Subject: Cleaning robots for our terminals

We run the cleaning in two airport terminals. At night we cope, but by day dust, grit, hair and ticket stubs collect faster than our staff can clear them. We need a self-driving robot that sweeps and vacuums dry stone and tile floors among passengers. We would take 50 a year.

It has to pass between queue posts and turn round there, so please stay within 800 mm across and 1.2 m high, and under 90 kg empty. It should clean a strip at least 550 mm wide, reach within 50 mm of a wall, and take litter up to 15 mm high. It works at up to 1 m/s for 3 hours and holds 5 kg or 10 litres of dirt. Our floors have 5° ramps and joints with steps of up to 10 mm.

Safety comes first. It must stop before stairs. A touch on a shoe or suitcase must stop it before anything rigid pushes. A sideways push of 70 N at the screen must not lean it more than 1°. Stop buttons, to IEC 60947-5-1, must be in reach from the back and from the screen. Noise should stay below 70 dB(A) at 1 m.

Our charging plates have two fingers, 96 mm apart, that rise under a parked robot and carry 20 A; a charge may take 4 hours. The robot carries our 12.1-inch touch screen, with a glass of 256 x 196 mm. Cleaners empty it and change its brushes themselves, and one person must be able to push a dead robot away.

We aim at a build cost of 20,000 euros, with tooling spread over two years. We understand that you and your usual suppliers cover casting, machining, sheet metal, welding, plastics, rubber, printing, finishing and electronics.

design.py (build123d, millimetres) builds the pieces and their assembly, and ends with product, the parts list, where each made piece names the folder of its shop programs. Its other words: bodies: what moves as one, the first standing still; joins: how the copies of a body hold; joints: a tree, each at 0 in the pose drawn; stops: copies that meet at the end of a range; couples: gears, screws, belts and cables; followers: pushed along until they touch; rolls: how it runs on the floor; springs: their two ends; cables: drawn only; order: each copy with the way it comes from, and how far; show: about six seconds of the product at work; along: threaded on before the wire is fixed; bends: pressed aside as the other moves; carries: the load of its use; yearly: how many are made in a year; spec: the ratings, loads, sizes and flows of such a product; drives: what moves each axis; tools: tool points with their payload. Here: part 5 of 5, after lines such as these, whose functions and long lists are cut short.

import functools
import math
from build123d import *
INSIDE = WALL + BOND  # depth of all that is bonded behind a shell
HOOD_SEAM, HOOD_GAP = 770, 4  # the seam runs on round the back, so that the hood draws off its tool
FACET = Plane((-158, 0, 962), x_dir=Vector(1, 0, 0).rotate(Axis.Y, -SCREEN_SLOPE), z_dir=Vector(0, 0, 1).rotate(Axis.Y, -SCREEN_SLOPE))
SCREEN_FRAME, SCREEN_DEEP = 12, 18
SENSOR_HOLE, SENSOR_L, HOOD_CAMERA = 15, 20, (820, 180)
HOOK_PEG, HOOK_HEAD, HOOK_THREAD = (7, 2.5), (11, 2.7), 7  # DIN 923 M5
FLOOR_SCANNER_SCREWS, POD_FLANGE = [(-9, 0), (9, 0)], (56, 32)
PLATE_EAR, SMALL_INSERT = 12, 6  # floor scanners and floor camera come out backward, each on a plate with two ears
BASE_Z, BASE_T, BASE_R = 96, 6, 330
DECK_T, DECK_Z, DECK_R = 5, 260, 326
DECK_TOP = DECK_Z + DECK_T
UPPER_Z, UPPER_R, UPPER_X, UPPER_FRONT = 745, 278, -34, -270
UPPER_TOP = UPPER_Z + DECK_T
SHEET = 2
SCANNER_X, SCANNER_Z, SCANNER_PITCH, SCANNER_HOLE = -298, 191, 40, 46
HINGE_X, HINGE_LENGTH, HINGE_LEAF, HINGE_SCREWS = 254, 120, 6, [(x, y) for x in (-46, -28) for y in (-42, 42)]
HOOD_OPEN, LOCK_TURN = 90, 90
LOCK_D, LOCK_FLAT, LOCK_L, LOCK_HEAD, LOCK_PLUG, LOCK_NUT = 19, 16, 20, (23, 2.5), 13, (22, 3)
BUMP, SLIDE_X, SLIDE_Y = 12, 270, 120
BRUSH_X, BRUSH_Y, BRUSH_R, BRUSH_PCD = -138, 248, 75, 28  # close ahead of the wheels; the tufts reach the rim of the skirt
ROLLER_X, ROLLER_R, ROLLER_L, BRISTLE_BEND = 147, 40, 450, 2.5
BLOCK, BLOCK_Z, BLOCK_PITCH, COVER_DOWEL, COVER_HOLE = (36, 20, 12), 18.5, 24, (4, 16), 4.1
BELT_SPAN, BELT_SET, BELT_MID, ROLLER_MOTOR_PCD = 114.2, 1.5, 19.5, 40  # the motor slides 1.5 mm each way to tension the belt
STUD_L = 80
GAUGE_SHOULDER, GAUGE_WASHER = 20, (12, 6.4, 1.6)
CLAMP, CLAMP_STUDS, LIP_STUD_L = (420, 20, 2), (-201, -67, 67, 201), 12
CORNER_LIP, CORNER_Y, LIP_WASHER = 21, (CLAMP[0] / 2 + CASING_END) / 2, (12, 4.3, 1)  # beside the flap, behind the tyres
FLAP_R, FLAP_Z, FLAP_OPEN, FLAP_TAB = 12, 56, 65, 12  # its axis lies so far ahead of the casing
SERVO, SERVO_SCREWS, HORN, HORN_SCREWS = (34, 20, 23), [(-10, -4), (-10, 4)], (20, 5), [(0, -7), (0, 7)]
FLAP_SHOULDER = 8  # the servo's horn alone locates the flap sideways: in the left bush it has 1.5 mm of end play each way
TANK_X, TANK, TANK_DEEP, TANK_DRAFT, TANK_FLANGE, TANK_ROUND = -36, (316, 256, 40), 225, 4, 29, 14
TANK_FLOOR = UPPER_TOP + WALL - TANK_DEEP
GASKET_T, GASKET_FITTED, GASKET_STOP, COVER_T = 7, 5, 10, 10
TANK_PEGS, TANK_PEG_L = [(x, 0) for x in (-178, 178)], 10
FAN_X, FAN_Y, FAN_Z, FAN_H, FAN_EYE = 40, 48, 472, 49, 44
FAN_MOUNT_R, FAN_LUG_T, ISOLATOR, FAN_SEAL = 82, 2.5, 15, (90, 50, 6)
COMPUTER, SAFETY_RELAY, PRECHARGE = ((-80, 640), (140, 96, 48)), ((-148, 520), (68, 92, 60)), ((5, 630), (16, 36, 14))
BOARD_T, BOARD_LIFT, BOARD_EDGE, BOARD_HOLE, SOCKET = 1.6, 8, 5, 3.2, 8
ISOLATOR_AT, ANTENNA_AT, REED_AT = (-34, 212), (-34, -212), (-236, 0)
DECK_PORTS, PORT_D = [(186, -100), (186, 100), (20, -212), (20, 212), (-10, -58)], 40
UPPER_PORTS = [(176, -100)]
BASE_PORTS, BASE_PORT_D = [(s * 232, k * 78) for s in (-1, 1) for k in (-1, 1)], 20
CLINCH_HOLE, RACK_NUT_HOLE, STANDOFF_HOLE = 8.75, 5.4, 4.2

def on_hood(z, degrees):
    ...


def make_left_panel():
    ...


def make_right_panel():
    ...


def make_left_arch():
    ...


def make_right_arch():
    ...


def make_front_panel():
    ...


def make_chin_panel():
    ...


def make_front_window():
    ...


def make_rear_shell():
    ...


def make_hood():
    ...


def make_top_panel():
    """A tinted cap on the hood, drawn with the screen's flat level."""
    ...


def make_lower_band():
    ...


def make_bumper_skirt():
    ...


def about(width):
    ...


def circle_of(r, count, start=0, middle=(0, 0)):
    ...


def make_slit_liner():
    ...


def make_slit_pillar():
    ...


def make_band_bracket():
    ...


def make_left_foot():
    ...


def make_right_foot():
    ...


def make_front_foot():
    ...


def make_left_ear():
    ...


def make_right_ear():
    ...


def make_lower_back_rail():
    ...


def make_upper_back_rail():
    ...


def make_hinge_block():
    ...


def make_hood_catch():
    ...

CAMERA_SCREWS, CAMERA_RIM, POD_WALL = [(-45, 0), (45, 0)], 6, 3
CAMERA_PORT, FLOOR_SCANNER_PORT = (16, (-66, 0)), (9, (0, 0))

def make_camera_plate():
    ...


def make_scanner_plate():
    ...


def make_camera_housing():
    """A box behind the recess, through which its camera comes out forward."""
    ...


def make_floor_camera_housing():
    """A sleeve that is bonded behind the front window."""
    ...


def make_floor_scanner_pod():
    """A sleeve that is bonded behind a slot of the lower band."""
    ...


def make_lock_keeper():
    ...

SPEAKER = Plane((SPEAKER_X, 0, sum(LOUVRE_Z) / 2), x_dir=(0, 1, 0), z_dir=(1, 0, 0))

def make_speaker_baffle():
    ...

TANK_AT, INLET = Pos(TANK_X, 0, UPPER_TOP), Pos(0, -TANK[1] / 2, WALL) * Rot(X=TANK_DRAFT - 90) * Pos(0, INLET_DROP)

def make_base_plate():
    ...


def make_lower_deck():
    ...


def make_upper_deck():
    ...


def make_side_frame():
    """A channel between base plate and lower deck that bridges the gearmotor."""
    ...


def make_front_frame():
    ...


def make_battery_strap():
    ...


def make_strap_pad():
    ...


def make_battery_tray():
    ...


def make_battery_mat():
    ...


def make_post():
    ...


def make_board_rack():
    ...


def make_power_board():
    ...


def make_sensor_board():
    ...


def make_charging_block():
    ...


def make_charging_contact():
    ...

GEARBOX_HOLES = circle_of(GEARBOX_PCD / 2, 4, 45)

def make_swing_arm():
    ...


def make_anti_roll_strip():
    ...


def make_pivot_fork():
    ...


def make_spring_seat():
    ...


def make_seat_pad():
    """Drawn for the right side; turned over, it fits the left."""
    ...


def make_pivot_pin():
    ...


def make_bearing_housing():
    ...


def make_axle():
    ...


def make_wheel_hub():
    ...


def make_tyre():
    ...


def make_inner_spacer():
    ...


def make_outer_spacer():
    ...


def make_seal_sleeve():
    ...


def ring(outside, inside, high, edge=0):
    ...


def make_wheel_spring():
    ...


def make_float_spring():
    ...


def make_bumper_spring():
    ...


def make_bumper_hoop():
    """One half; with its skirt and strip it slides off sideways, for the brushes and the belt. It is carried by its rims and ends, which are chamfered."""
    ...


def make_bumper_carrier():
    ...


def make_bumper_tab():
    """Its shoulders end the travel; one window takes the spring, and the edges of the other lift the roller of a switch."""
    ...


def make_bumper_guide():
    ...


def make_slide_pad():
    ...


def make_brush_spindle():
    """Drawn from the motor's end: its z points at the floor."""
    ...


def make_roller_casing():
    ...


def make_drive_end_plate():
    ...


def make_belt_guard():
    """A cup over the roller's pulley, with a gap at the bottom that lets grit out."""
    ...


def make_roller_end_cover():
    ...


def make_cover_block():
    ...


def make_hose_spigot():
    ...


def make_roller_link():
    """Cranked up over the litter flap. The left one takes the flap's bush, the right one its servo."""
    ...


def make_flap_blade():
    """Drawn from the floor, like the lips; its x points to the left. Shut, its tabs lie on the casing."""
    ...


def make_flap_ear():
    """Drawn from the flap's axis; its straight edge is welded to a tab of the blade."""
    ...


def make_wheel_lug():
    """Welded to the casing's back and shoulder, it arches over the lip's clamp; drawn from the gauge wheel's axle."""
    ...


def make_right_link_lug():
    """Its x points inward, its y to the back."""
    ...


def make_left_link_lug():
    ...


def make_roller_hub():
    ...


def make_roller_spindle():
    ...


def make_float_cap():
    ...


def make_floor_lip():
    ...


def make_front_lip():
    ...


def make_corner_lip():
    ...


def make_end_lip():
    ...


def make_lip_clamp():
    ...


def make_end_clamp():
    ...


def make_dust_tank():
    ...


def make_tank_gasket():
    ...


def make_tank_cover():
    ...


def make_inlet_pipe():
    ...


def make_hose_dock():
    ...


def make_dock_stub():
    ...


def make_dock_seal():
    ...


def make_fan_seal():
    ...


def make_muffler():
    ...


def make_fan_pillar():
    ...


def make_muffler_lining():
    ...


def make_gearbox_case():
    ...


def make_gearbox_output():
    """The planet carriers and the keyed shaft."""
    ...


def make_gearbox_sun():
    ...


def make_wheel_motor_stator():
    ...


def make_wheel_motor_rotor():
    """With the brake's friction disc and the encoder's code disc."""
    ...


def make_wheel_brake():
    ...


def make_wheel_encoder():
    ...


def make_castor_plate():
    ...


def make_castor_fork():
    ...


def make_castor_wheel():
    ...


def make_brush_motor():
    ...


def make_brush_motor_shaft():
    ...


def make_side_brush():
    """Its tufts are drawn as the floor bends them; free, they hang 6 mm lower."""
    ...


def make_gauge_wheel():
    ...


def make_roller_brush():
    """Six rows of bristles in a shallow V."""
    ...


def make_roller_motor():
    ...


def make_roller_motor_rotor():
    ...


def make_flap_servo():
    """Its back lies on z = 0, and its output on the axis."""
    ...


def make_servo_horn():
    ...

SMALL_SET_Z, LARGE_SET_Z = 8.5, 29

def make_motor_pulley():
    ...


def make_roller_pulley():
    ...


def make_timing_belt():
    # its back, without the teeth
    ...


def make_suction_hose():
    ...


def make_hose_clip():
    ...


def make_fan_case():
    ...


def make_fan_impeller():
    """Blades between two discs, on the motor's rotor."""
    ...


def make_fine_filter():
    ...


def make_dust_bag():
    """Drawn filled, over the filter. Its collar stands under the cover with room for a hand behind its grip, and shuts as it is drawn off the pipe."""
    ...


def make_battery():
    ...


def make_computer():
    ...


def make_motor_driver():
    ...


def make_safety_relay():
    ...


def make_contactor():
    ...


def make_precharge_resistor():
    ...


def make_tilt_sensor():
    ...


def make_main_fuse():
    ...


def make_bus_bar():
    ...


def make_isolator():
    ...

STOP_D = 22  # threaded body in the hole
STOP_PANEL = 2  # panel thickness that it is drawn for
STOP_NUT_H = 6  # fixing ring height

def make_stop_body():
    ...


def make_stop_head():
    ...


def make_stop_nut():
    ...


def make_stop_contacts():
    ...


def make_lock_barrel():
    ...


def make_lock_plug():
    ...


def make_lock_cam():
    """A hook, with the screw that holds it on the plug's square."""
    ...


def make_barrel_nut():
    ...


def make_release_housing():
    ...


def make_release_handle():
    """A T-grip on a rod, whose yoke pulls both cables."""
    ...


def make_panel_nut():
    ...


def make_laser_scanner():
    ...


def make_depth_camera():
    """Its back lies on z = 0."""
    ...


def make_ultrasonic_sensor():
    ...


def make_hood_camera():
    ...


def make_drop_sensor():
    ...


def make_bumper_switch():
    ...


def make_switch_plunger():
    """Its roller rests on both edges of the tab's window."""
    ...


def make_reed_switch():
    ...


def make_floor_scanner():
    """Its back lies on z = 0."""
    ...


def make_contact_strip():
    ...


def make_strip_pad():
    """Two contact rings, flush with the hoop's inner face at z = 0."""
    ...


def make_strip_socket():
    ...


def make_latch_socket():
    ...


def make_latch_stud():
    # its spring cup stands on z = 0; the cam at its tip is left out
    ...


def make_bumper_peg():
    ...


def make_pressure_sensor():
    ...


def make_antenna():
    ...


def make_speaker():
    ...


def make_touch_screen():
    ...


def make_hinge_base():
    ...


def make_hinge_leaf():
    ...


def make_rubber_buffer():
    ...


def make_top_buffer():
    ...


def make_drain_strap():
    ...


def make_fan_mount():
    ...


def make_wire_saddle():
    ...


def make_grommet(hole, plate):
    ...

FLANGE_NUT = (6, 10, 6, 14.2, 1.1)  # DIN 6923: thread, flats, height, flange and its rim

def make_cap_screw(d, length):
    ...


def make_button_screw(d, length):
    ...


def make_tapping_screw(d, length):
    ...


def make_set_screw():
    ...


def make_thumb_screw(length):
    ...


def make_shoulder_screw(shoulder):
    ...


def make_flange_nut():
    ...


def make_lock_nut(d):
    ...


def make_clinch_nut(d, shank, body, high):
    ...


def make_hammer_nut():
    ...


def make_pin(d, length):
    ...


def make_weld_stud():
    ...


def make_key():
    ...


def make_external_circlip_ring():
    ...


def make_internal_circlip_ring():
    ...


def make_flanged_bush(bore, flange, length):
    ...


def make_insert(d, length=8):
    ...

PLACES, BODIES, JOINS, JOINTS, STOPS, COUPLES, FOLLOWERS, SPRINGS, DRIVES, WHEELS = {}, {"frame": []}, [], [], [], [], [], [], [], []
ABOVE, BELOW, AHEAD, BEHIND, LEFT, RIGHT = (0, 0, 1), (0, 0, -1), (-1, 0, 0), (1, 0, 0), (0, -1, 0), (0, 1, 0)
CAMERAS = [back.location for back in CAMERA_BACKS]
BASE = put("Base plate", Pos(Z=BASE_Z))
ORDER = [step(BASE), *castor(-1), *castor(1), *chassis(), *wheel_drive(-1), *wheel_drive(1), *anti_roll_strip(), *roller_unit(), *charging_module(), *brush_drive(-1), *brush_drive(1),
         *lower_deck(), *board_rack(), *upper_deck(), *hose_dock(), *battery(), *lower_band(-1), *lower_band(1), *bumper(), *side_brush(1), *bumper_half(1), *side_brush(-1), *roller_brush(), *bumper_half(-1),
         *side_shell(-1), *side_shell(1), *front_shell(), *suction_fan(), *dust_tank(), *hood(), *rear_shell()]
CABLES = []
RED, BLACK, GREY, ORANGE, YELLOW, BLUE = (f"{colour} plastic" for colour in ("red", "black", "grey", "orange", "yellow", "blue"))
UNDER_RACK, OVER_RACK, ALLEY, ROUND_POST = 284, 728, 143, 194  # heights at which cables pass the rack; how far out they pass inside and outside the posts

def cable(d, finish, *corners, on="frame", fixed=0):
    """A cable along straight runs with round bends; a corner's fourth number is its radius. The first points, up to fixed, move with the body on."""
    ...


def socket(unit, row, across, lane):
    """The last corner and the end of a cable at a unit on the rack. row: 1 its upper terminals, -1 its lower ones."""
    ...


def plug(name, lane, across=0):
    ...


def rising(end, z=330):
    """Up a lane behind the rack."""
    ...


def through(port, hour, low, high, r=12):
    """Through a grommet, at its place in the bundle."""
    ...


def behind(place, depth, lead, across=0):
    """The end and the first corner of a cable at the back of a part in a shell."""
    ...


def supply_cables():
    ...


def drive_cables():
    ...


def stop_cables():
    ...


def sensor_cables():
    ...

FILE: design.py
def computer_cables():
    def over_rack(y, z, across, lane):
        return [(96, y, z), (156, y, z), *rising(socket(COMPUTER, 1, across, lane), z)]

    high, low = ([(back * Pos(*CAMERA_PORT[1], z)).position for z in (0, 56)] for back in CAMERAS)
    cable(4, BLACK, *high, (-208, -ALLEY - 6, OVER_RACK), *over_rack(-ALLEY - 6, OVER_RACK, -52, 211)[1:])
    cable(4, BLACK, *low, (-200, -ALLEY, 470), *over_rack(-ALLEY, OVER_RACK, -45, 211))
    magnet = SPEAKER.offset(34).origin
    cable(4, GREY, magnet, magnet + (56, 0, 0), (-204, 5 - ALLEY, magnet.Z), (-80, 5 - ALLEY, 650), (0, 5 - ALLEY, 650), *over_rack(5 - ALLEY, OVER_RACK, -39, 211))
    cable(3, BLACK, (*ANTENNA_AT, UPPER_Z - 6), (*ANTENNA_AT, OVER_RACK - 6), *over_rack(-ROUND_POST, OVER_RACK - 6, -60, 207))
    hood = {"on": "hood", "fixed": 8}
    for d, y, hour, end in ((5, -40, 0, rising(socket(COMPUTER, 1, 30, 218), 722)), (4, -20, 3, rising(plug("screen", 214), 706))):
        cable(d, BLACK, *behind(FACET.location * Pos(100, y), INSIDE + SCREEN_DEEP, 30), (130, y - 20, 950), (222, y / 2 - 62, 830), (140, y - 60, 810), *through(UPPER_PORTS[0], hour, 776, 722), *end, **hood)
    cable(3, BLACK, *behind(on_hood(*HOOD_CAMERA), SENSOR_L, 30), (130, -72, 940), (220, -90, 830), (140, -112, 810), *through(UPPER_PORTS[0], -2, 776, 722), *rising(socket(COMPUTER, 1, -20, 212), 716), **hood)


supply_cables()
drive_cables()
stop_cables()
sensor_cables()
computer_cables()


# ================================================================ the product
def copies(piece, shape):
    return [place * shape for place in PLACES[piece]]


def made(name, material, finish):
    return {"folder": name.lower().replace(" ", "_").replace("-", "_"), "material": material, "finish": finish}


def bought(name, material, finish, grams, **more):
    return {"bought": name, "material": material, "finish": finish, "grams": grams, **more}


PITCH = {3: 0.5, 4: 0.7, 5: 0.8, 6: 1, 8: 1.25, 12: 1.75}


def tapped(d, holes, start, end, pitch=None):
    return [{"male": False, "d": d, "pitch": pitch or PITCH[d], "from": [*hole, start], "to": [*hole, end]} for hole in holes]


def studded(d, start, end, pitch=None):
    return [{"male": True, "d": d, "pitch": pitch or PITCH[d], "from": [0, 0, start], "to": [0, 0, end]}]


def set_thread(start, end, z):
    return [{"male": False, "d": 4, "pitch": PITCH[4], "from": [start, 0, z], "to": [end, 0, z]}]


def sweeping(way, flap, seconds):
    return {"move": {"roll": way, "left brush": 2 * way, "right brush": 2 * way, "roller": 4 * way, "fan": 8 * way, "litter flap": flap}, "seconds": seconds, "steady": True}


GEARMOTOR = "brushless motor 24 V 150 W 3000 rpm with planetary gearbox 25:1, spring brake 1 N m with a cable-pulled hand release, and encoder 500 lines"
CASTOR = "swivel castor with twin 75 mm wheels and a hood, holes 46 x 46, rated 750 N"
BRUSH_MOTOR = "DC gear motor 24 V 1 A, 36 across, planetary 51:1, 110 rpm, 1.5 N m"
ROLLER_MOTOR = "brushless motor 57 mm, 24 V 60 W, 3000 rpm, Hall sensors"
FAN = "brushless vacuum motor 24 V 250 W with its fan and driver, 20 l/s at 4 kPa"
LOCK = "cam lock 19 x 20, hooked cam 35, 2 keys, keyed alike"
RELEASE = "twist-to-lock pull handle for two Bowden cables, stroke 20, with an NC switch"
STOP = "emergency stop button 22 mm, 40 mm head, twist release, 2 NC"
HINGE = "torque hinge 120 mm, 12 N m, with a stop at 90 degrees"
FLAP_SERVO = "servo 12 V 0.8 A with metal gears and a 20 mm horn, 0.9 N m stalled, 60 rpm, pulse input, dust-tight"
LIMIT_SWITCH = "roller-plunger limit switch, 2 NC with positive opening, 24 V 1 A, 5 N, flange mount"
LATCH = "quarter-turn fastener 5 mm with a captive, spring-ejected stud and a press-in receptacle"

if __name__ == "__main__":
    assembly = Compound(children=[
        *copies("Base plate", make_base_plate()),  # Base plate
        *copies("Left panel", make_left_panel()),  # Left panel
        *copies("Right panel", make_right_panel()),  # Right panel
        *copies("Front panel", make_front_panel()),  # Front panel
        *copies("Chin panel", make_chin_panel()),  # Chin panel
        *copies("Rear shell", make_rear_shell()),  # Rear shell
        *copies("Hood", make_hood()),  # Hood
        *copies("Lower band", make_lower_band()),  # Lower band
        *copies("Left arch", make_left_arch()),  # Left arch
        *copies("Right arch", make_right_arch()),  # Right arch
        *copies("Slit liner", make_slit_liner()),  # Slit liner
        *copies("Top panel", make_top_panel()),  # Top panel
        *copies("Front window", make_front_window()),  # Front window
        *copies("Bumper skirt", make_bumper_skirt()),  # Bumper skirt
        *copies("Slit pillar", make_slit_pillar()),  # Slit pillar
        *copies("Lower back rail", make_lower_back_rail()),  # Lower back rail
        *copies("Upper back rail", make_upper_back_rail()),  # Upper back rail
        *copies("Band bracket", make_band_bracket()),  # Band bracket
        *copies("Left foot", make_left_foot()),  # Left foot
        *copies("Right foot", make_right_foot()),  # Right foot
        *copies("Front foot", make_front_foot()),  # Front foot
        *copies("Left ear", make_left_ear()),  # Left ear
        *copies("Right ear", make_right_ear()),  # Right ear
        *copies("Hinge block", make_hinge_block()),  # Hinge block
        *copies("Hood catch", make_hood_catch()),  # Hood catch
        *copies("Muffler", make_muffler()),  # Muffler
        *copies("Dust tank", make_dust_tank()),  # Dust tank
        *copies("Inlet pipe", make_inlet_pipe()),  # Inlet pipe
        *copies("Camera housing", make_camera_housing()),  # Camera housing
        *copies("Floor camera housing", make_floor_camera_housing()),  # Floor camera housing
        *copies("Floor scanner pod", make_floor_scanner_pod()),  # Floor scanner pod
        *copies("Speaker baffle", make_speaker_baffle()),  # Speaker baffle
        *copies("Bumper guide", make_bumper_guide()),  # Bumper guide
        *copies("Belt guard", make_belt_guard()),  # Belt guard
        *copies("Charging block", make_charging_block()),  # Charging block
        *copies("Lower deck", make_lower_deck()),  # Lower deck
        *copies("Upper deck", make_upper_deck()),  # Upper deck
        *copies("Seat pad", make_seat_pad()),  # Seat pad
        *copies("Swing arm", make_swing_arm()),  # Swing arm
        *copies("Bearing housing", make_bearing_housing()),  # Bearing housing
        *copies("Wheel hub", make_wheel_hub()),  # Wheel hub
        *copies("Roller hub", make_roller_hub()),  # Roller hub
        *copies("Float cap", make_float_cap()),  # Float cap
        *copies("Fan pillar", make_fan_pillar()),  # Fan pillar
        *copies("Post", make_post()),  # Post
        *copies("Bumper hoop", make_bumper_hoop()),  # Bumper hoop
        *copies("Bumper carrier", make_bumper_carrier()),  # Bumper carrier
        *copies("Bumper tab", make_bumper_tab()),  # Bumper tab
        *copies("Scanner plate", make_scanner_plate()),  # Scanner plate
        *copies("Camera plate", make_camera_plate()),  # Camera plate
        *copies("Side frame", make_side_frame()),  # Side frame
        *copies("Front frame", make_front_frame()),  # Front frame
        *copies("Battery tray", make_battery_tray()),  # Battery tray
        *copies("Battery strap", make_battery_strap()),  # Battery strap
        *copies("Board rack", make_board_rack()),  # Board rack
        *copies("Pivot fork", make_pivot_fork()),  # Pivot fork
        *copies("Anti-roll strip", make_anti_roll_strip()),  # Anti-roll strip
        *copies("Lock keeper", make_lock_keeper()),  # Lock keeper
        *copies("Brush spindle", make_brush_spindle()),  # Brush spindle
        *copies("Spring seat", make_spring_seat()),  # Spring seat
        *copies("Left link lug", make_left_link_lug()),  # Left link lug
        *copies("Right link lug", make_right_link_lug()),  # Right link lug
        *copies("Roller casing", make_roller_casing()),  # Roller casing
        *copies("Drive end plate", make_drive_end_plate()),  # Drive end plate
        *copies("Roller end cover", make_roller_end_cover()),  # Roller end cover
        *copies("Cover block", make_cover_block()),  # Cover block
        *copies("Hose spigot", make_hose_spigot()),  # Hose spigot
        *copies("Roller link", make_roller_link()),  # Roller link
        *copies("Wheel lug", make_wheel_lug()),  # Wheel lug
        *copies("Flap blade", make_flap_blade()),  # Flap blade
        *copies("Flap ear", make_flap_ear()),  # Flap ear
        *copies("Lip clamp", make_lip_clamp()),  # Lip clamp
        *copies("End clamp", make_end_clamp()),  # End clamp
        *copies("Hose dock", make_hose_dock()),  # Hose dock
        *copies("Dock stub", make_dock_stub()),  # Dock stub
        *copies("Axle", make_axle()),  # Axle
        *copies("Pivot pin", make_pivot_pin()),  # Pivot pin
        *copies("Inner spacer", make_inner_spacer()),  # Inner spacer
        *copies("Outer spacer", make_outer_spacer()),  # Outer spacer
        *copies("Seal sleeve", make_seal_sleeve()),  # Seal sleeve
        *copies("Roller spindle", make_roller_spindle()),  # Roller spindle
        *copies("Wheel spring", make_wheel_spring()),  # Wheel spring
        *copies("Float spring", make_float_spring()),  # Float spring
        *copies("Bumper spring", make_bumper_spring()),  # Bumper spring
        *copies("Tyre", make_tyre()),  # Tyre
        *copies("Battery mat", make_battery_mat()),  # Battery mat
        *copies("Floor lip", make_floor_lip()),  # Floor lip
        *copies("Front lip", make_front_lip()),  # Front lip
        *copies("End lip", make_end_lip()),  # End lip
        *copies("Corner lip", make_corner_lip()),  # Corner lip
        *copies("Tank gasket", make_tank_gasket()),  # Tank gasket
        *copies("Fan seal", make_fan_seal()),  # Fan seal
        *copies("Dock seal", make_dock_seal()),  # Dock seal
        *copies("Strap pad", make_strap_pad()),  # Strap pad
        *copies("Muffler lining", make_muffler_lining()),  # Muffler lining
        *copies("Slide pad", make_slide_pad()),  # Slide pad
        *copies("Tank cover", make_tank_cover()),  # Tank cover
        *copies("Charging contact", make_charging_contact()),  # Charging contact
        *copies("Power board", make_power_board()),  # Power board
        *copies("Sensor board", make_sensor_board()),  # Sensor board
        *copies("Gearbox case", make_gearbox_case()),  # Gearbox case
        *copies("Gearbox output", make_gearbox_output()),  # Gearbox output
        *copies("Gearbox sun", make_gearbox_sun()),  # Gearbox sun
        *copies("Wheel motor stator", make_wheel_motor_stator()),  # Wheel motor stator
        *copies("Wheel motor rotor", make_wheel_motor_rotor()),  # Wheel motor rotor
        *copies("Wheel brake", make_wheel_brake()),  # Wheel brake
        *copies("Wheel encoder", make_wheel_encoder()),  # Wheel encoder
        *copies("Castor plate", make_castor_plate()),  # Castor plate
        *copies("Castor fork", make_castor_fork()),  # Castor fork
        *copies("Castor wheel", make_castor_wheel()),  # Castor wheel
        *copies("Brush motor", make_brush_motor()),  # Brush motor
        *copies("Brush motor shaft", make_brush_motor_shaft()),  # Brush motor shaft
        *copies("Side brush", make_side_brush()),  # Side brush
        *copies("Gauge wheel", make_gauge_wheel()),  # Gauge wheel
        *copies("Roller brush", make_roller_brush()),  # Roller brush
        *copies("Roller motor", make_roller_motor()),  # Roller motor
        *copies("Roller motor rotor", make_roller_motor_rotor()),  # Roller motor rotor
        *copies("Motor pulley", make_motor_pulley()),  # Motor pulley
        *copies("Roller pulley", make_roller_pulley()),  # Roller pulley
        *copies("Timing belt", make_timing_belt()),  # Timing belt
        *copies("Flap servo", make_flap_servo()),  # Flap servo
        *copies("Servo horn", make_servo_horn()),  # Servo horn
        *copies("Suction hose", make_suction_hose()),  # Suction hose
        *copies("Hose clip", make_hose_clip()),  # Hose clip
        *copies("Fan case", make_fan_case()),  # Fan case
        *copies("Fan impeller", make_fan_impeller()),  # Fan impeller
        *copies("Fine filter", make_fine_filter()),  # Fine filter
        *copies("Dust bag", make_dust_bag()),  # Dust bag
        *copies("Battery", make_battery()),  # Battery
        *copies("Computer", make_computer()),  # Computer
        *copies("Motor driver", make_motor_driver()),  # Motor driver
        *copies("Safety relay", make_safety_relay()),  # Safety relay
        *copies("Contactor", make_contactor()),  # Contactor
        *copies("Precharge resistor", make_precharge_resistor()),  # Precharge resistor
        *copies("Tilt sensor", make_tilt_sensor()),  # Tilt sensor
        *copies("Main fuse", make_main_fuse()),  # Main fuse
        *copies("Bus bar", make_bus_bar()),  # Bus bar
        *copies("Isolator", make_isolator()),  # Isolator
        *copies("Stop button", make_stop_body()),  # Stop button
        *copies("Stop head", make_stop_head()),  # Stop head
        *copies("Stop nut", make_stop_nut()),  # Stop nut
        *copies("Stop contacts", make_stop_contacts()),  # Stop contacts
        *copies("Lock barrel", make_lock_barrel()),  # Lock barrel
        *copies("Lock plug", make_lock_plug()),  # Lock plug
        *copies("Lock cam", make_lock_cam()),  # Lock cam
        *copies("Barrel nut", make_barrel_nut()),  # Barrel nut
        *copies("Release housing", make_release_housing()),  # Release housing
        *copies("Release handle", make_release_handle()),  # Release handle
        *copies("Panel nut", make_panel_nut()),  # Panel nut
        *copies("Laser scanner", make_laser_scanner()),  # Laser scanner
        *copies("Depth camera", make_depth_camera()),  # Depth camera
        *copies("Ultrasonic sensor", make_ultrasonic_sensor()),  # Ultrasonic sensor
        *copies("Hood camera", make_hood_camera()),  # Hood camera
        *copies("Drop sensor", make_drop_sensor()),  # Drop sensor
        *copies("Floor scanner", make_floor_scanner()),  # Floor scanner
        *copies("Contact strip", make_contact_strip()),  # Contact strip
        *copies("Strip pad", make_strip_pad()),  # Strip pad
        *copies("Strip socket", make_strip_socket()),  # Strip socket

        *copies("Bumper switch", make_bumper_switch()),  # Bumper switch
        *copies("Switch plunger", make_switch_plunger()),  # Switch plunger
        *copies("Latch stud", make_latch_stud()),  # Latch stud
        *copies("Latch socket", make_latch_socket()),  # Latch socket
        *copies("Bumper peg", make_bumper_peg()),  # Bumper peg
        *copies("Reed switch", make_reed_switch()),  # Reed switch
        *copies("Drain strap", make_drain_strap()),  # Drain strap
        *copies("Gasket stop", ring(GASKET_STOP, 5.3, GASKET_FITTED)),  # Gasket stop
        *copies("Pressure sensor", make_pressure_sensor()),  # Pressure sensor
        *copies("Antenna", make_antenna()),  # Antenna
        *copies("Speaker", make_speaker()),  # Speaker
        *copies("Touch screen", make_touch_screen()),  # Touch screen
        *copies("Hinge base", make_hinge_base()),  # Hinge base
        *copies("Hinge leaf", make_hinge_leaf()),  # Hinge leaf
        *copies("Rubber buffer", make_rubber_buffer()),  # Rubber buffer
        *copies("Top buffer", make_top_buffer()),  # Top buffer
        *copies("Fan mount", make_fan_mount()),  # Fan mount
        *copies("Wire saddle", make_wire_saddle()),  # Wire saddle
        *copies("Deck grommet", make_grommet(PORT_D, DECK_T)),  # Deck grommet
        *copies("Base grommet", make_grommet(BASE_PORT_D, BASE_T)),  # Base grommet
        *copies("Axle bearing outer ring", ring(42, 27.1, 12, 0.3)),  # Axle bearing outer ring
        *copies("Axle bearing inner ring", ring(27, 20, 12, 0.3)),  # Axle bearing inner ring
        *copies("Roller bearing outer ring", ring(28, 17.2, 8, 0.3)),  # Roller bearing outer ring
        *copies("Roller bearing inner ring", ring(17.1, 12, 8, 0.3)),  # Roller bearing inner ring
        *copies("Shaft seal", ring(42.04, 25, 7, 0.5)),  # Shaft seal
        *copies("Felt ring", ring(21.9, 14, 2.8)),  # Felt ring
        *copies("Pivot bush", make_flanged_bush(12, 20, 12)),  # Pivot bush
        *copies("Link bush", make_flanged_bush(8, 15, 5)),  # Link bush
        *copies("Bore circlip", make_internal_circlip_ring()),  # Bore circlip
        *copies("Shaft circlip", make_external_circlip_ring()),  # Shaft circlip
        *copies("Wheel key", make_key()),  # Wheel key
        *copies("Wheel washer", ring(35, 13, 5)),  # Wheel washer
        *copies("Weld stud", make_weld_stud()),  # Weld stud
        *copies("Shoulder screw", make_shoulder_screw(5.5)),  # Shoulder screw
        *copies("Flap shoulder screw", make_shoulder_screw(FLAP_SHOULDER)),  # Flap shoulder screw
        *copies("Gauge axle", make_shoulder_screw(GAUGE_SHOULDER)),  # Gauge axle
        *copies("Washer M6", ring(*GAUGE_WASHER)),  # Washer M6
        *copies("Thumb screw", make_thumb_screw(25)),  # Thumb screw
        *copies("Cover screw", make_thumb_screw(12)),  # Cover screw
        *copies("Lip stud", make_pin(4, LIP_STUD_L)),  # Lip stud
        *copies("Lip washer", ring(*LIP_WASHER)),  # Lip washer
        *copies("Hammer nut", make_hammer_nut()),  # Hammer nut
        *copies("Magnet", make_pin(10, 3)),  # Magnet
        *copies("Drive pin", make_pin(4, 24)),  # Drive pin
        *copies("Shell peg", make_pin(6, 12)),  # Shell peg
        *copies("Fork dowel", make_pin(6, 12)),  # Fork dowel
        *copies("Cover dowel", make_pin(*COVER_DOWEL)),  # Cover dowel
        *copies("Tank peg", make_pin(6, TANK_PEG_L)),  # Tank peg
        *copies("Clinch nut", make_clinch_nut(6, CLINCH_HOLE, 11, 4)),  # Clinch nut
        *copies("Rack nut", make_clinch_nut(4, RACK_NUT_HOLE, 7.9, 2)),  # Rack nut
        *copies("Standoff", ring(STANDOFF_HOLE, 3, SHEET + BOARD_LIFT)),  # Standoff
        *copies("Set screw", make_set_screw()),  # Set screw
        *copies("Insert M3", make_insert(3, SMALL_INSERT)),  # Insert M3
        *copies("Insert M4", make_insert(4)),  # Insert M4
        *copies("Insert M5", make_insert(5)),  # Insert M5
        *copies("Lock nut M4", make_lock_nut(4)),  # Lock nut M4
        *copies("Lock nut M5", make_lock_nut(5)),  # Lock nut M5
        *copies("Lock nut M6", make_lock_nut(6)),  # Lock nut M6
        *copies("Lock nut M12", make_lock_nut(12)),  # Lock nut M12
        *copies("Flange nut M6", make_flange_nut()),  # Flange nut M6
        *copies("Button screw M4x6", make_button_screw(4, 6)),  # Button screw M4x6
        *copies("Button screw M4x8", make_button_screw(4, 8)),  # Button screw M4x8
        *copies("Button screw M4x10", make_button_screw(4, 10)),  # Button screw M4x10
        *copies("Button screw M4x12", make_button_screw(4, 12)),  # Button screw M4x12
        *copies("Button screw M4x16", make_button_screw(4, 16)),  # Button screw M4x16
        *copies("Button screw M5x8", make_button_screw(5, 8)),  # Button screw M5x8
        *copies("Button screw M5x10", make_button_screw(5, 10)),  # Button screw M5x10
        *copies("Button screw M5x12", make_button_screw(5, 12)),  # Button screw M5x12
        *copies("Button screw M5x16", make_button_screw(5, 16)),  # Button screw M5x16
        *copies("Button screw M5x20", make_button_screw(5, 20)),  # Button screw M5x20
        *copies("Button screw M6x12", make_button_screw(6, 12)),  # Button screw M6x12
        *copies("Button screw M6x20", make_button_screw(6, 20)),  # Button screw M6x20
        *copies("Cap screw M3x6", make_cap_screw(3, 6)),  # Cap screw M3x6
        *copies("Cap screw M3x8", make_cap_screw(3, 8)),  # Cap screw M3x8
        *copies("Cap screw M3x12", make_cap_screw(3, 12)),  # Cap screw M3x12
        *copies("Cap screw M4x40", make_cap_screw(4, 40)),  # Cap screw M4x40
        *copies("Cap screw M5x80", make_cap_screw(5, 80)),  # Cap screw M5x80
        *copies("Cap screw M8x20", make_cap_screw(8, 20)),  # Cap screw M8x20
        *copies("Tapping screw 2.9x9.5", make_tapping_screw(2.9, 9.5)),  # Tapping screw 2.9x9.5
        *copies("Tapping screw 4.2x16", make_tapping_screw(4.2, 16)),  # Tapping screw 4.2x16
    ])

product = {
    "name": "Airport floor-cleaning robot",
    "yearly": 50,
    "pieces": {
        "Base plate": made("Base plate", "aluminium 6061-T6", "aluminium"),
        "Left panel": made("Left panel", "ABS", "white paint"),
        "Right panel": made("Right panel", "ABS", "white paint"),
        "Front panel": made("Front panel", "ABS", "white paint"),
        "Chin panel": made("Chin panel", "ABS", "white paint"),
        "Rear shell": made("Rear shell", "ABS", "white paint"),
        "Hood": made("Hood", "ABS", "white paint"),
        "Lower band": made("Lower band", "ABS", "white paint"),
        "Left arch": made("Left arch", "ABS", "#23252d plastic"),
        "Right arch": made("Right arch", "ABS", "#23252d plastic"),
        "Slit liner": made("Slit liner", "ABS", "black plastic"),
        "Top panel": made("Top panel", "PC", "#45474f plastic"),
        "Front window": made("Front window", "PC", "#14161c plastic"),
        "Bumper skirt": made("Bumper skirt", "rubber EPDM", "black rubber"),
        "Slit pillar": made("Slit pillar", "PETG", "light grey plastic"),
        "Lower back rail": made("Lower back rail", "PETG", "light grey plastic"),
        "Upper back rail": made("Upper back rail", "PETG", "light grey plastic"),
        "Band bracket": made("Band bracket", "ABS", "light grey plastic"),
        "Left foot": made("Left foot", "ABS", "light grey plastic"),
        "Right foot": made("Right foot", "ABS", "light grey plastic"),
        "Front foot": made("Front foot", "ABS", "light grey plastic"),
        "Left ear": made("Left ear", "ABS", "light grey plastic"),
        "Right ear": made("Right ear", "ABS", "light grey plastic"),
        "Hinge block": made("Hinge block", "ABS", "light grey plastic"),
        "Hood catch": made("Hood catch", "ABS", "light grey plastic"),
        "Muffler": made("Muffler", "ABS", "light grey plastic"),
        "Dust tank": made("Dust tank", "ABS", "light grey plastic"),
        "Inlet pipe": made("Inlet pipe", "ABS", "light grey plastic"),
        "Camera housing": made("Camera housing", "PA12", "black plastic"),
        "Floor camera housing": made("Floor camera housing", "PA12", "black plastic"),
        "Floor scanner pod": made("Floor scanner pod", "PA12", "black plastic"),
        "Speaker baffle": made("Speaker baffle", "PA12", "black plastic"),
        "Bumper guide": made("Bumper guide", "PA12", "black plastic"),
        "Belt guard": made("Belt guard", "PA12", "black plastic"),
        "Charging block": made("Charging block", "PA12", "black plastic"),
        "Lower deck": made("Lower deck", "aluminium 6061-T6", "aluminium"),
        "Upper deck": made("Upper deck", "aluminium 6061-T6", "aluminium"),
        "Seat pad": made("Seat pad", "aluminium 6061-T6", "aluminium"),
        "Swing arm": made("Swing arm", "aluminium 6061-T6", "aluminium"),
        "Bearing housing": made("Bearing housing", "aluminium 6061-T6", "aluminium"),
        "Wheel hub": made("Wheel hub", "aluminium 6061-T6", "aluminium"),
        "Roller hub": made("Roller hub", "aluminium 6061-T6", "aluminium"),
        "Float cap": made("Float cap", "aluminium 6061-T6", "aluminium"),
        "Fan pillar": made("Fan pillar", "aluminium 6061-T6", "aluminium"),
        "Post": made("Post", "aluminium 6063-T6", "anodised aluminium"),
        "Bumper hoop": made("Bumper hoop", "aluminium 5052-H32", "aluminium"),
        "Bumper carrier": made("Bumper carrier", "aluminium 5052-H32", "aluminium"),
        "Bumper tab": made("Bumper tab", "aluminium 5052-H32", "aluminium"),
        "Scanner plate": made("Scanner plate", "aluminium 5052-H32", "aluminium"),
        "Camera plate": made("Camera plate", "aluminium 5052-H32", "aluminium"),
        "Side frame": made("Side frame", "galvanised steel DX51D", "zinc steel"),
        "Front frame": made("Front frame", "galvanised steel DX51D", "zinc steel"),
        "Battery tray": made("Battery tray", "galvanised steel DX51D", "zinc steel"),
        "Battery strap": made("Battery strap", "galvanised steel DX51D", "zinc steel"),
        "Board rack": made("Board rack", "galvanised steel DX51D", "zinc steel"),
        "Pivot fork": made("Pivot fork", "structural steel S355", "zinc steel"),
        "Anti-roll strip": made("Anti-roll strip", "structural steel S355", "zinc steel"),
        "Lock keeper": made("Lock keeper", "mild steel S235", "zinc steel"),
        "Brush spindle": made("Brush spindle", "free-cutting steel 11SMnPb30", "nickel"),
        "Spring seat": made("Spring seat", "mild steel S235", "zinc steel"),
        "Left link lug": made("Left link lug", "mild steel S235", "zinc steel"),
        "Right link lug": made("Right link lug", "mild steel S235", "zinc steel"),
        "Roller casing": made("Roller casing", "mild steel S235", "zinc steel"),
        "Drive end plate": made("Drive end plate", "mild steel S235", "zinc steel"),
        "Roller end cover": made("Roller end cover", "mild steel S235", "zinc steel"),
        "Cover block": made("Cover block", "mild steel S235", "zinc steel"),
        "Hose spigot": made("Hose spigot", "mild steel S235", "zinc steel"),
        "Roller link": made("Roller link", "mild steel S235", "zinc steel"),
        "Wheel lug": made("Wheel lug", "mild steel S235", "zinc steel"),
        "Flap blade": made("Flap blade", "mild steel S235", "zinc steel"),
        "Flap ear": made("Flap ear", "mild steel S235", "zinc steel"),
        "Lip clamp": made("Lip clamp", "mild steel S235", "zinc steel"),
        "End clamp": made("End clamp", "mild steel S235", "zinc steel"),
        "Hose dock": made("Hose dock", "mild steel S235", "zinc steel"),
        "Dock stub": made("Dock stub", "mild steel S235", "zinc steel"),
        "Axle": made("Axle", "steel C45", "blackened steel"),
        "Pivot pin": made("Pivot pin", "stainless steel 303", "stainless steel"),
        "Inner spacer": made("Inner spacer", "stainless steel 303", "stainless steel"),
        "Outer spacer": made("Outer spacer", "stainless steel 303", "stainless steel"),
        "Seal sleeve": made("Seal sleeve", "stainless steel 303", "stainless steel"),
        "Roller spindle": made("Roller spindle", "stainless steel 303", "stainless steel"),
        "Wheel spring": made("Wheel spring", "spring steel", "blackened steel"),
        "Float spring": made("Float spring", "spring steel", "blackened steel"),
        "Bumper spring": made("Bumper spring", "spring steel", "blackened steel"),
        "Tyre": made("Tyre", "rubber NR", "dark grey rubber"),
        "Battery mat": made("Battery mat", "rubber EPDM", "black rubber"),
        "Floor lip": made("Floor lip", "rubber EPDM", "black rubber"),
        "Front lip": made("Front lip", "rubber EPDM", "black rubber"),
        "End lip": made("End lip", "rubber EPDM", "black rubber"),
        "Corner lip": made("Corner lip", "rubber EPDM", "black rubber"),
        "Tank gasket": made("Tank gasket", "foam", "dark grey foam"),
        "Fan seal": made("Fan seal", "foam", "dark grey foam"),
        "Dock seal": made("Dock seal", "foam", "dark grey foam"),
        "Strap pad": made("Strap pad", "foam", "dark grey foam"),
        "Muffler lining": made("Muffler lining", "foam", "dark grey foam"),
        "Slide pad": made("Slide pad", "PTFE", "white plastic"),
        "Tank cover": made("Tank cover", "acrylic", "clear"),
        "Charging contact": made("Charging contact", "brass C260", "nickel"),
        "Power board": made("Power board", "FR4", "green plastic"),
        "Sensor board": made("Sensor board", "FR4", "green plastic"),
        "Gearbox case": bought(GEARMOTOR, "steel", "steel", 620, threads=tapped(5, GEARBOX_HOLES, 0, -12)),
        "Gearbox output": bought(GEARMOTOR, "steel", "steel", 330),
        "Gearbox sun": bought(GEARMOTOR, "steel", "steel", 16),
        "Wheel motor stator": bought(GEARMOTOR, "steel and copper", "black paint", 780),
        "Wheel motor rotor": bought(GEARMOTOR, "steel", "steel", 330),
        "Wheel brake": bought(GEARMOTOR, "steel", "zinc steel", 350),
        "Wheel encoder": bought(GEARMOTOR, "PBT", "black plastic", 30),
        "Castor plate": bought(CASTOR, "zinc steel", "zinc steel", 116),
        "Castor fork": bought(CASTOR, "PA6", "black plastic", 67),
        "Castor wheel": bought(CASTOR, "PA6", "black plastic", 51),
        "Brush motor": bought(BRUSH_MOTOR, "steel and zinc", "steel", 397, threads=tapped(3, circle_of(BRUSH_PCD / 2, 4, 45), 0, -7)),
        "Brush motor shaft": bought(BRUSH_MOTOR, "steel C45", "steel", 11),
        "Side brush": bought("side brush 150 mm, 16 nylon tufts, slotted 12 mm socket", "PA6", "black plastic", 85),
        "Gauge wheel": bought("apparatus wheel 50 x 18, hub 19.5, bore 8, plain bearing, non-marking tread, 40 kg", "PP", "grey plastic", 30),
        "Roller brush": bought("roller brush 80 x 450, nylon bristles, slotted 14 mm sockets", "PP", "dark grey plastic", 560),
        "Roller motor": bought(ROLLER_MOTOR, "steel and copper", "black paint", 480, threads=tapped(4, circle_of(ROLLER_MOTOR_PCD / 2, 4, 45), 0, -7)),
        "Roller motor rotor": bought(ROLLER_MOTOR, "steel", "steel", 190),
        "Motor pulley": bought("timing pulley HTD 3M, 18 teeth, 9 mm belt, bore 8", "aluminium 6061", "aluminium", 11, threads=set_thread(4, 9, SMALL_SET_Z)),
        "Roller pulley": bought("timing pulley HTD 3M, 54 teeth, 9 mm belt, bore 12", "aluminium 6061", "aluminium", 61, threads=set_thread(6, 12, LARGE_SET_Z)),
        "Timing belt": bought("timing belt round-tooth 3 mm, 9 wide, endless, 339 long, 113 teeth", "rubber", "black rubber", 8, flexible=True),
        "Flap servo": bought(FLAP_SERVO, "PA6 and steel", "black plastic", 24, threads=tapped(3, SERVO_SCREWS, 0, 6)),
        "Servo horn": bought(FLAP_SERVO, "aluminium", "aluminium", 5, threads=tapped(3, HORN_SCREWS, SERVO[2] + HORN[1], SERVO[2] + 0.2)),
        "Suction hose": bought("suction hose, bore 40, wire-reinforced polyurethane", "TPU", "grey plastic", 170, flexible=True),
        "Hose clip": bought("worm-drive hose clip DIN 3017 32-50", "stainless steel", "stainless steel", 20),
        "Fan case": bought(FAN, "aluminium and steel", "aluminium", 900),
        "Fan impeller": bought(FAN, "aluminium and steel", "aluminium", 300),
        "Fine filter": bought("pleated filter cartridge H13, 100 x 120, 0.2 m2, rubber spigot 44", "paper and rubber", "white paper", 150),
        "Dust bag": bought("fleece dust bag 11 litres, collar 40 with a grip and a self-closing flap", "fleece fabric", "white fabric", 70, flexible=True),
        "Battery": bought("LiFePO4 battery pack 25.6 V 60 Ah with protection board (BMS), thermistor and fused, switched charging port", "steel and cells", "dark blue paint", 15000),
        "Computer": bought("fanless computer 12 V 25 W with Ethernet, USB, CAN and audio", "aluminium", "dark grey paint", 950),
        "Motor driver": bought("brushless motor driver 24 V, 10 A rated, 20 A peak, CAN, safe torque off", "aluminium", "black paint", 260),
        "Safety relay": bought("configurable two-channel safety relay 24 V: stop, strip, field, tilt and encoder inputs, safe speed and direction, force-guided contacts 6 A, contactor feedback, safety bus, CAN", "PA6", "yellow plastic", 380),
        "Contactor": bought("DC contactor 80 A with a mirror contact, coil 24 V with suppressor", "PBT", "black plastic", 350),
        "Precharge resistor": bought("power resistor 10 ohm 25 W in an aluminium case", "aluminium", "aluminium", 25),
        "Tilt sensor": bought("gyro-steadied tilt sensor 24 V 1 W, self-testing, two outputs that open above 3 degrees", "PBT", "black plastic", 12),
        "Main fuse": bought("bolt-down fuse 60 A 32 V in its holder", "PBT", "red plastic", 70),
        "Bus bar": bought("distribution block 80 A (plus, switched plus, minus) with blade fuses", "PBT", "black plastic", 110),
        "Isolator": bought("battery isolator switch 100 A 32 V, M22 neck", "PA6", "red plastic", 140, threads=studded(22, 0, 12, 1.5)),
        "Stop button": bought(STOP, "PA6", "black plastic", 14, threads=studded(STOP_D, -13, -0.5, 1.5)),
        "Stop head": bought(STOP, "PA6", "red plastic", 14),
        "Stop nut": bought(STOP, "PA6", "grey plastic", 4, threads=tapped(STOP_D, [(0, 0)], -STOP_PANEL - STOP_NUT_H, -STOP_PANEL, 1.5)),
        "Stop contacts": bought(STOP, "PA6", "grey plastic", 28),
        "Lock barrel": bought(LOCK, "zinc die-cast", "chrome", 20.8, threads=studded(LOCK_D, 0, -LOCK_L, 1)),
        "Lock plug": bought(LOCK, "zinc die-cast", "chrome", 16),
        "Lock cam": bought(LOCK, "zinc steel", "zinc steel", 9.5),
        "Barrel nut": bought(LOCK, "zinc steel", "zinc steel", 3.2, threads=tapped(LOCK_D, [(0, 0)], 0, -LOCK_NUT[1], 1)),
        "Release housing": bought(RELEASE, "zinc die-cast", "zinc steel", 90),
        "Release handle": bought(RELEASE, "steel and PA6", "red plastic", 40),
        "Panel nut": bought("panel nut M22 x 1.5", "PA6", "grey plastic", 3, threads=tapped(22, [(0, 0)], 0, 5, 1.5)),
        "Laser scanner": bought("laser scanner 270 degrees, 10 m, 24 V 4 W, Ethernet and field outputs", "PC and aluminium", "black plastic", 150, threads=tapped(3, [(0, y) for y in about(SCANNER_PITCH)], 0, 6)),
        "Depth camera": bought("depth camera, USB, 5 V 2.5 W", "PC", "black plastic", 200, threads=tapped(3, CAMERA_SCREWS, 0, -5)),
        "Ultrasonic sensor": bought("ultrasonic sensor 58 kHz, 12 V, LIN, in a rubber sleeve for a 15 mm hole", "rubber", "dark grey plastic", 9),
        "Hood camera": bought("button camera, USB, 5 V 1 W, in a rubber sleeve for a 15 mm hole", "rubber", "black plastic", 9),
        "Drop sensor": bought("time-of-flight drop sensor 24 V 0.5 W, self-testing, safety bus in and out", "PC", "black plastic", 8),
        "Floor scanner": bought("fan-beam time-of-flight sensor, 100 degrees, 1 m, 24 V 1 W, self-testing, safety bus in and out", "PC", "black plastic", 8, threads=tapped(3, FLOOR_SCANNER_SCREWS, 0, -5)),
        "Contact strip": bought("sealed safety contact strip 44 x 4, 1095 long, live to its ends, switches at 10 N, a lead at each end", "rubber EPDM", "black rubber", 190),
        "Strip pad": bought("target of a spring-pin connector, 2 poles, 24 V 2 A, sealed, 8 mm", "PBT", "black plastic", 1),
        "Strip socket": bought("spring-pin connector, 2 poles, 24 V 2 A, sealed, knurled press-in body 8 mm, 1.5 mm stroke", "brass", "nickel", 4),
        "Bumper switch": bought(LIMIT_SWITCH, "PBT", "yellow plastic", 14),
        "Switch plunger": bought(LIMIT_SWITCH, "acetal (POM)", "black plastic", 3),
        "Latch stud": bought(LATCH, "steel", "blackened steel", 5),
        "Latch socket": bought(LATCH, "steel", "zinc steel", 6),
        "Bumper peg": bought("pan head shoulder screw DIN 923 M5, shoulder 7 x 2.5", "steel", "zinc steel", 3.6, threads=studded(5, 0, -HOOK_THREAD)),
        "Reed switch": bought("reed switch, flange mount, 0.5 A", "PBT", "black plastic", 3),
        "Drain strap": bought("conductive rubber static strap 20 x 2 with an M5 eyelet", "rubber", "black rubber", 6),
        "Gasket stop": bought("round spacer M5 x 5, bore 5.3, outside 10, nylon", "PA6", "white plastic", 0.3),
        "Pressure sensor": bought("vacuum sensor 10 kPa, 5 V, push-in rubber port 8", "rubber", "black plastic", 6),
        "Antenna": bought("self-adhesive puck antenna 2.4 and 5 GHz", "ABS", "black plastic", 30),
        "Speaker": bought("voice loudspeaker 8 ohm 5 W, holes 53 x 53", "zinc steel", "black paint", 138),
        "Touch screen": bought("open-frame touch screen 12.1 inch, 12 V 9 W", "glass and steel", "#b9c9dc plastic", 1000),
        "Hinge base": bought(HINGE, "zinc die-cast", "light grey paint", 380, threads=tapped(5, HINGE_SCREWS, UPPER_TOP - HOOD_SEAM, -8)),
        "Hinge leaf": bought(HINGE, "zinc die-cast", "light grey paint", 230),
        "Rubber buffer": bought("rubber stop buffer 20 x 25, stud M6 x 6", "rubber", "black rubber", 13, threads=studded(6, 0, -6)),
        "Top buffer": bought("rubber stop buffer 20 x 25, tapped M6", "rubber", "black rubber", 13, threads=tapped(6, [(0, 0)], 0, 7)),
        "Fan mount": bought("rubber buffer mount 15 x 15 M4, stud 10 mm and tapped hole", "rubber", "black rubber", 7, threads=studded(4, 0, -10) + tapped(4, [(0, 0)], ISOLATOR, ISOLATOR - 4)),
        "Wire saddle": bought("self-adhesive locking wire saddle 20 x 19", "PA6", "white plastic", 1.5),
        "Deck grommet": bought("rubber grommet for a 40 mm hole, 40 x 36, 5 mm panel", "rubber", "black rubber", 4),
        "Base grommet": bought("rubber grommet for a 20 mm hole, 20 x 16, 6 mm panel", "rubber", "black rubber", 2),
        "Axle bearing outer ring": {"bought": "BEARING 6004"},
        "Axle bearing inner ring": {"bought": "BEARING 6004"},
        "Roller bearing outer ring": {"bought": "BEARING 6001"},
        "Roller bearing inner ring": {"bought": "BEARING 6001"},
        "Shaft seal": bought("radial shaft seal DIN 3760 AS 25 x 42 x 7", "rubber NBR", "black rubber", 10),
        "Felt ring": bought("felt sealing ring 14 x 22 x 2.8", "felt", "grey felt", 0.3),
        "Pivot bush": bought("flanged plain bush 12 x 14 x 12, flange 20, plastic", "filled PA6 with solid lubricant", "dark grey plastic", 0.9),
        "Link bush": bought("flanged plain bush 8 x 10 x 5, flange 15, plastic", "filled PA6 with solid lubricant", "dark grey plastic", 0.3),
        "Bore circlip": bought("bore circlip DIN 472 42 x 1.75, groove 44.5 x 1.85", "spring steel", "blackened steel", 5, flexible=True),
        "Shaft circlip": bought("shaft circlip DIN 471 12 x 1, groove 11.5 x 1.1", "spring steel", "blackened steel", 0.5, flexible=True),
        "Wheel key": bought("parallel key DIN6885 A 6 x 6 x 16, steel C45", "steel C45", "steel", 4),
        "Wheel washer": bought("hardened clamping washer DIN 6340 M12, 35 x 5", "hardened steel", "blackened steel", 32),
        "Weld stud": bought("weld stud ISO 13918 M6 x 80", "mild steel", "zinc steel", 15, threads=studded(6, 2, STUD_L)),
        "Shoulder screw": bought("shoulder screw 8 x 5.5, M6", "steel", "blackened steel", 10, threads=studded(6, 0, -11)),
        "Flap shoulder screw": bought("shoulder screw 8 x 8, M6", "steel", "blackened steel", 11, threads=studded(6, 0, -11)),
        "Gauge axle": bought("shoulder screw 8 x 20, M6, ISO 7379, 12.9", "steel", "blackened steel", 15, threads=studded(6, 0, -11)),
        "Washer M6": {"bought": "ISO7089 M6"},
        "Thumb screw": bought("knurled thumb screw DIN 464 M5 x 25", "steel", "zinc steel", 18, threads=studded(5, 0, -25)),
        "Cover screw": bought("knurled thumb screw DIN 464 M5 x 12", "steel", "zinc steel", 16, threads=studded(5, 0, -12)),
        "Lip stud": {"bought": "STUD M4x12"},
        "Lip washer": bought("large washer ISO7093 M4, 12 x 1", "zinc steel", "zinc steel", 0.8),
        "Hammer nut": bought("hammer nut for profile 30, slot 8, M5, steel", "mild steel", "zinc steel", 3.6, threads=tapped(5, [(0, 0)], 1.6, -4.2)),
        "Magnet": {"bought": "MAGNET 10x3"},
        "Drive pin": {"bought": "ISO2338 4x24"},
        "Shell peg": {"bought": "ISO2338 6x12"},
        "Fork dowel": {"bought": "ISO2338 6x12"},
        "Cover dowel": {"bought": "ISO2338 4x16"},
        "Tank peg": {"bought": "ISO2338 6x10"},
        "Clinch nut": {"bought": "CLINCH M6"},
        "Rack nut": {"bought": "CLINCH M4"},
        "Standoff": {"bought": "STANDOFF M3x10"},
        "Set screw": {"bought": "ISO4026 M4x6"},
        "Insert M3": {"bought": "INSERT M3x6"},
        "Insert M4": {"bought": "INSERT M4x8"},
        "Insert M5": {"bought": "INSERT M5x8"},
        "Lock nut M4": {"bought": "ISO10511 M4"},
        "Lock nut M5": {"bought": "ISO7040 M5"},
        "Lock nut M6": {"bought": "ISO7040 M6"},
        "Lock nut M12": {"bought": "ISO7040 M12"},
        "Flange nut M6": bought("serrated flange nut M6, DIN 6923, class 8", "zinc steel", "zinc steel", 3.2, threads=tapped(6, [(0, 0)], 0, FLANGE_NUT[2])),
        "Button screw M4x6": {"bought": "ISO7380 M4x6"},
        "Button screw M4x8": {"bought": "ISO7380 M4x8"},
        "Button screw M4x10": {"bought": "ISO7380 M4x10"},
        "Button screw M4x12": {"bought": "ISO7380 M4x12"},
        "Button screw M4x16": {"bought": "ISO7380 M4x16"},
        "Button screw M5x8": {"bought": "ISO7380 M5x8"},
        "Button screw M5x10": {"bought": "ISO7380 M5x10"},
        "Button screw M5x12": {"bought": "ISO7380 M5x12"},
        "Button screw M5x16": {"bought": "ISO7380 M5x16"},
        "Button screw M5x20": {"bought": "ISO7380 M5x20"},
        "Button screw M6x12": {"bought": "ISO7380 M6x12"},
        "Button screw M6x20": {"bought": "ISO7380 M6x20"},
        "Cap screw M3x6": {"bought": "ISO4762 M3x6"},
        "Cap screw M3x8": {"bought": "ISO4762 M3x8"},
        "Cap screw M3x12": {"bought": "ISO4762 M3x12"},
        "Cap screw M4x40": {"bought": "ISO4762 M4x40"},
        "Cap screw M5x80": {"bought": "ISO4762 M5x80"},
        "Cap screw M8x20": {"bought": "ISO4762 M8x20"},
        "Tapping screw 2.9x9.5": {"bought": "TAPPING 2.9x9.5"},
        "Tapping screw 4.2x16": {"bought": "TAPPING 4.2x16"},
    },
    "bodies": BODIES,
    "joins": JOINS,
    "joints": JOINTS,
    "stops": STOPS,
    "couples": COUPLES,
    "followers": FOLLOWERS,
    "springs": SPRINGS,
    "drives": DRIVES,
    "bends": [["Suction hose-1", "Hose spigot-1"]],  # the cuff grips the spigot, and the hose flexes as the head floats
    "rolls": {"along": list(AHEAD), "wheels": WHEELS},
    "tools": [{"on": "Dust tank-1", "at": [TANK_X, 0, TANK_FLOOR + TANK_DEEP / 2], "payload_kg": 5}],
    "carries": [{"on": ["Dust tank-1"], "newtons": 50}],
    "cables": CABLES,
    "order": ORDER,
    "show": [
        {"move": {"hood": HOOD_OPEN}, "seconds": 1},
        {"move": {"hood": 0}, "seconds": 1},
        {"move": {"hood lock": LOCK_TURN}, "seconds": 0.3},
        sweeping(450, 0, 1.5),
        sweeping(570, FLAP_OPEN, 0.4),
        sweeping(780, FLAP_OPEN, 0.7),
        sweeping(900, 0, 0.4),
        {"move": {"bumper": BUMP}, "seconds": 0.3},
        {"move": {"bumper": 0, "roll": 700}, "seconds": 1},
    ],
    "spec": {
        "size": [720, 720, 1080],
        "grams": 80000,
        "volts": 25.6,
        "watts": 480,
        "run_hours": 3,
        "flows": [  # from the roller into the bag, and from inside the filter out of the muffler
            {"of": "air", "bar": 0.04, "in": [ROLLER_X, 0, BASE_Z], "out": list((TANK_AT * INLET * Pos(Z=20)).position), "bore": 30},
            {"of": "air", "bar": 0.04, "in": [FAN_X, FAN_Y, TANK_FLOOR], "out": [FAN_X, FAN_Y, DECK_TOP + 20], "bore": 8},
        ],
    },
}
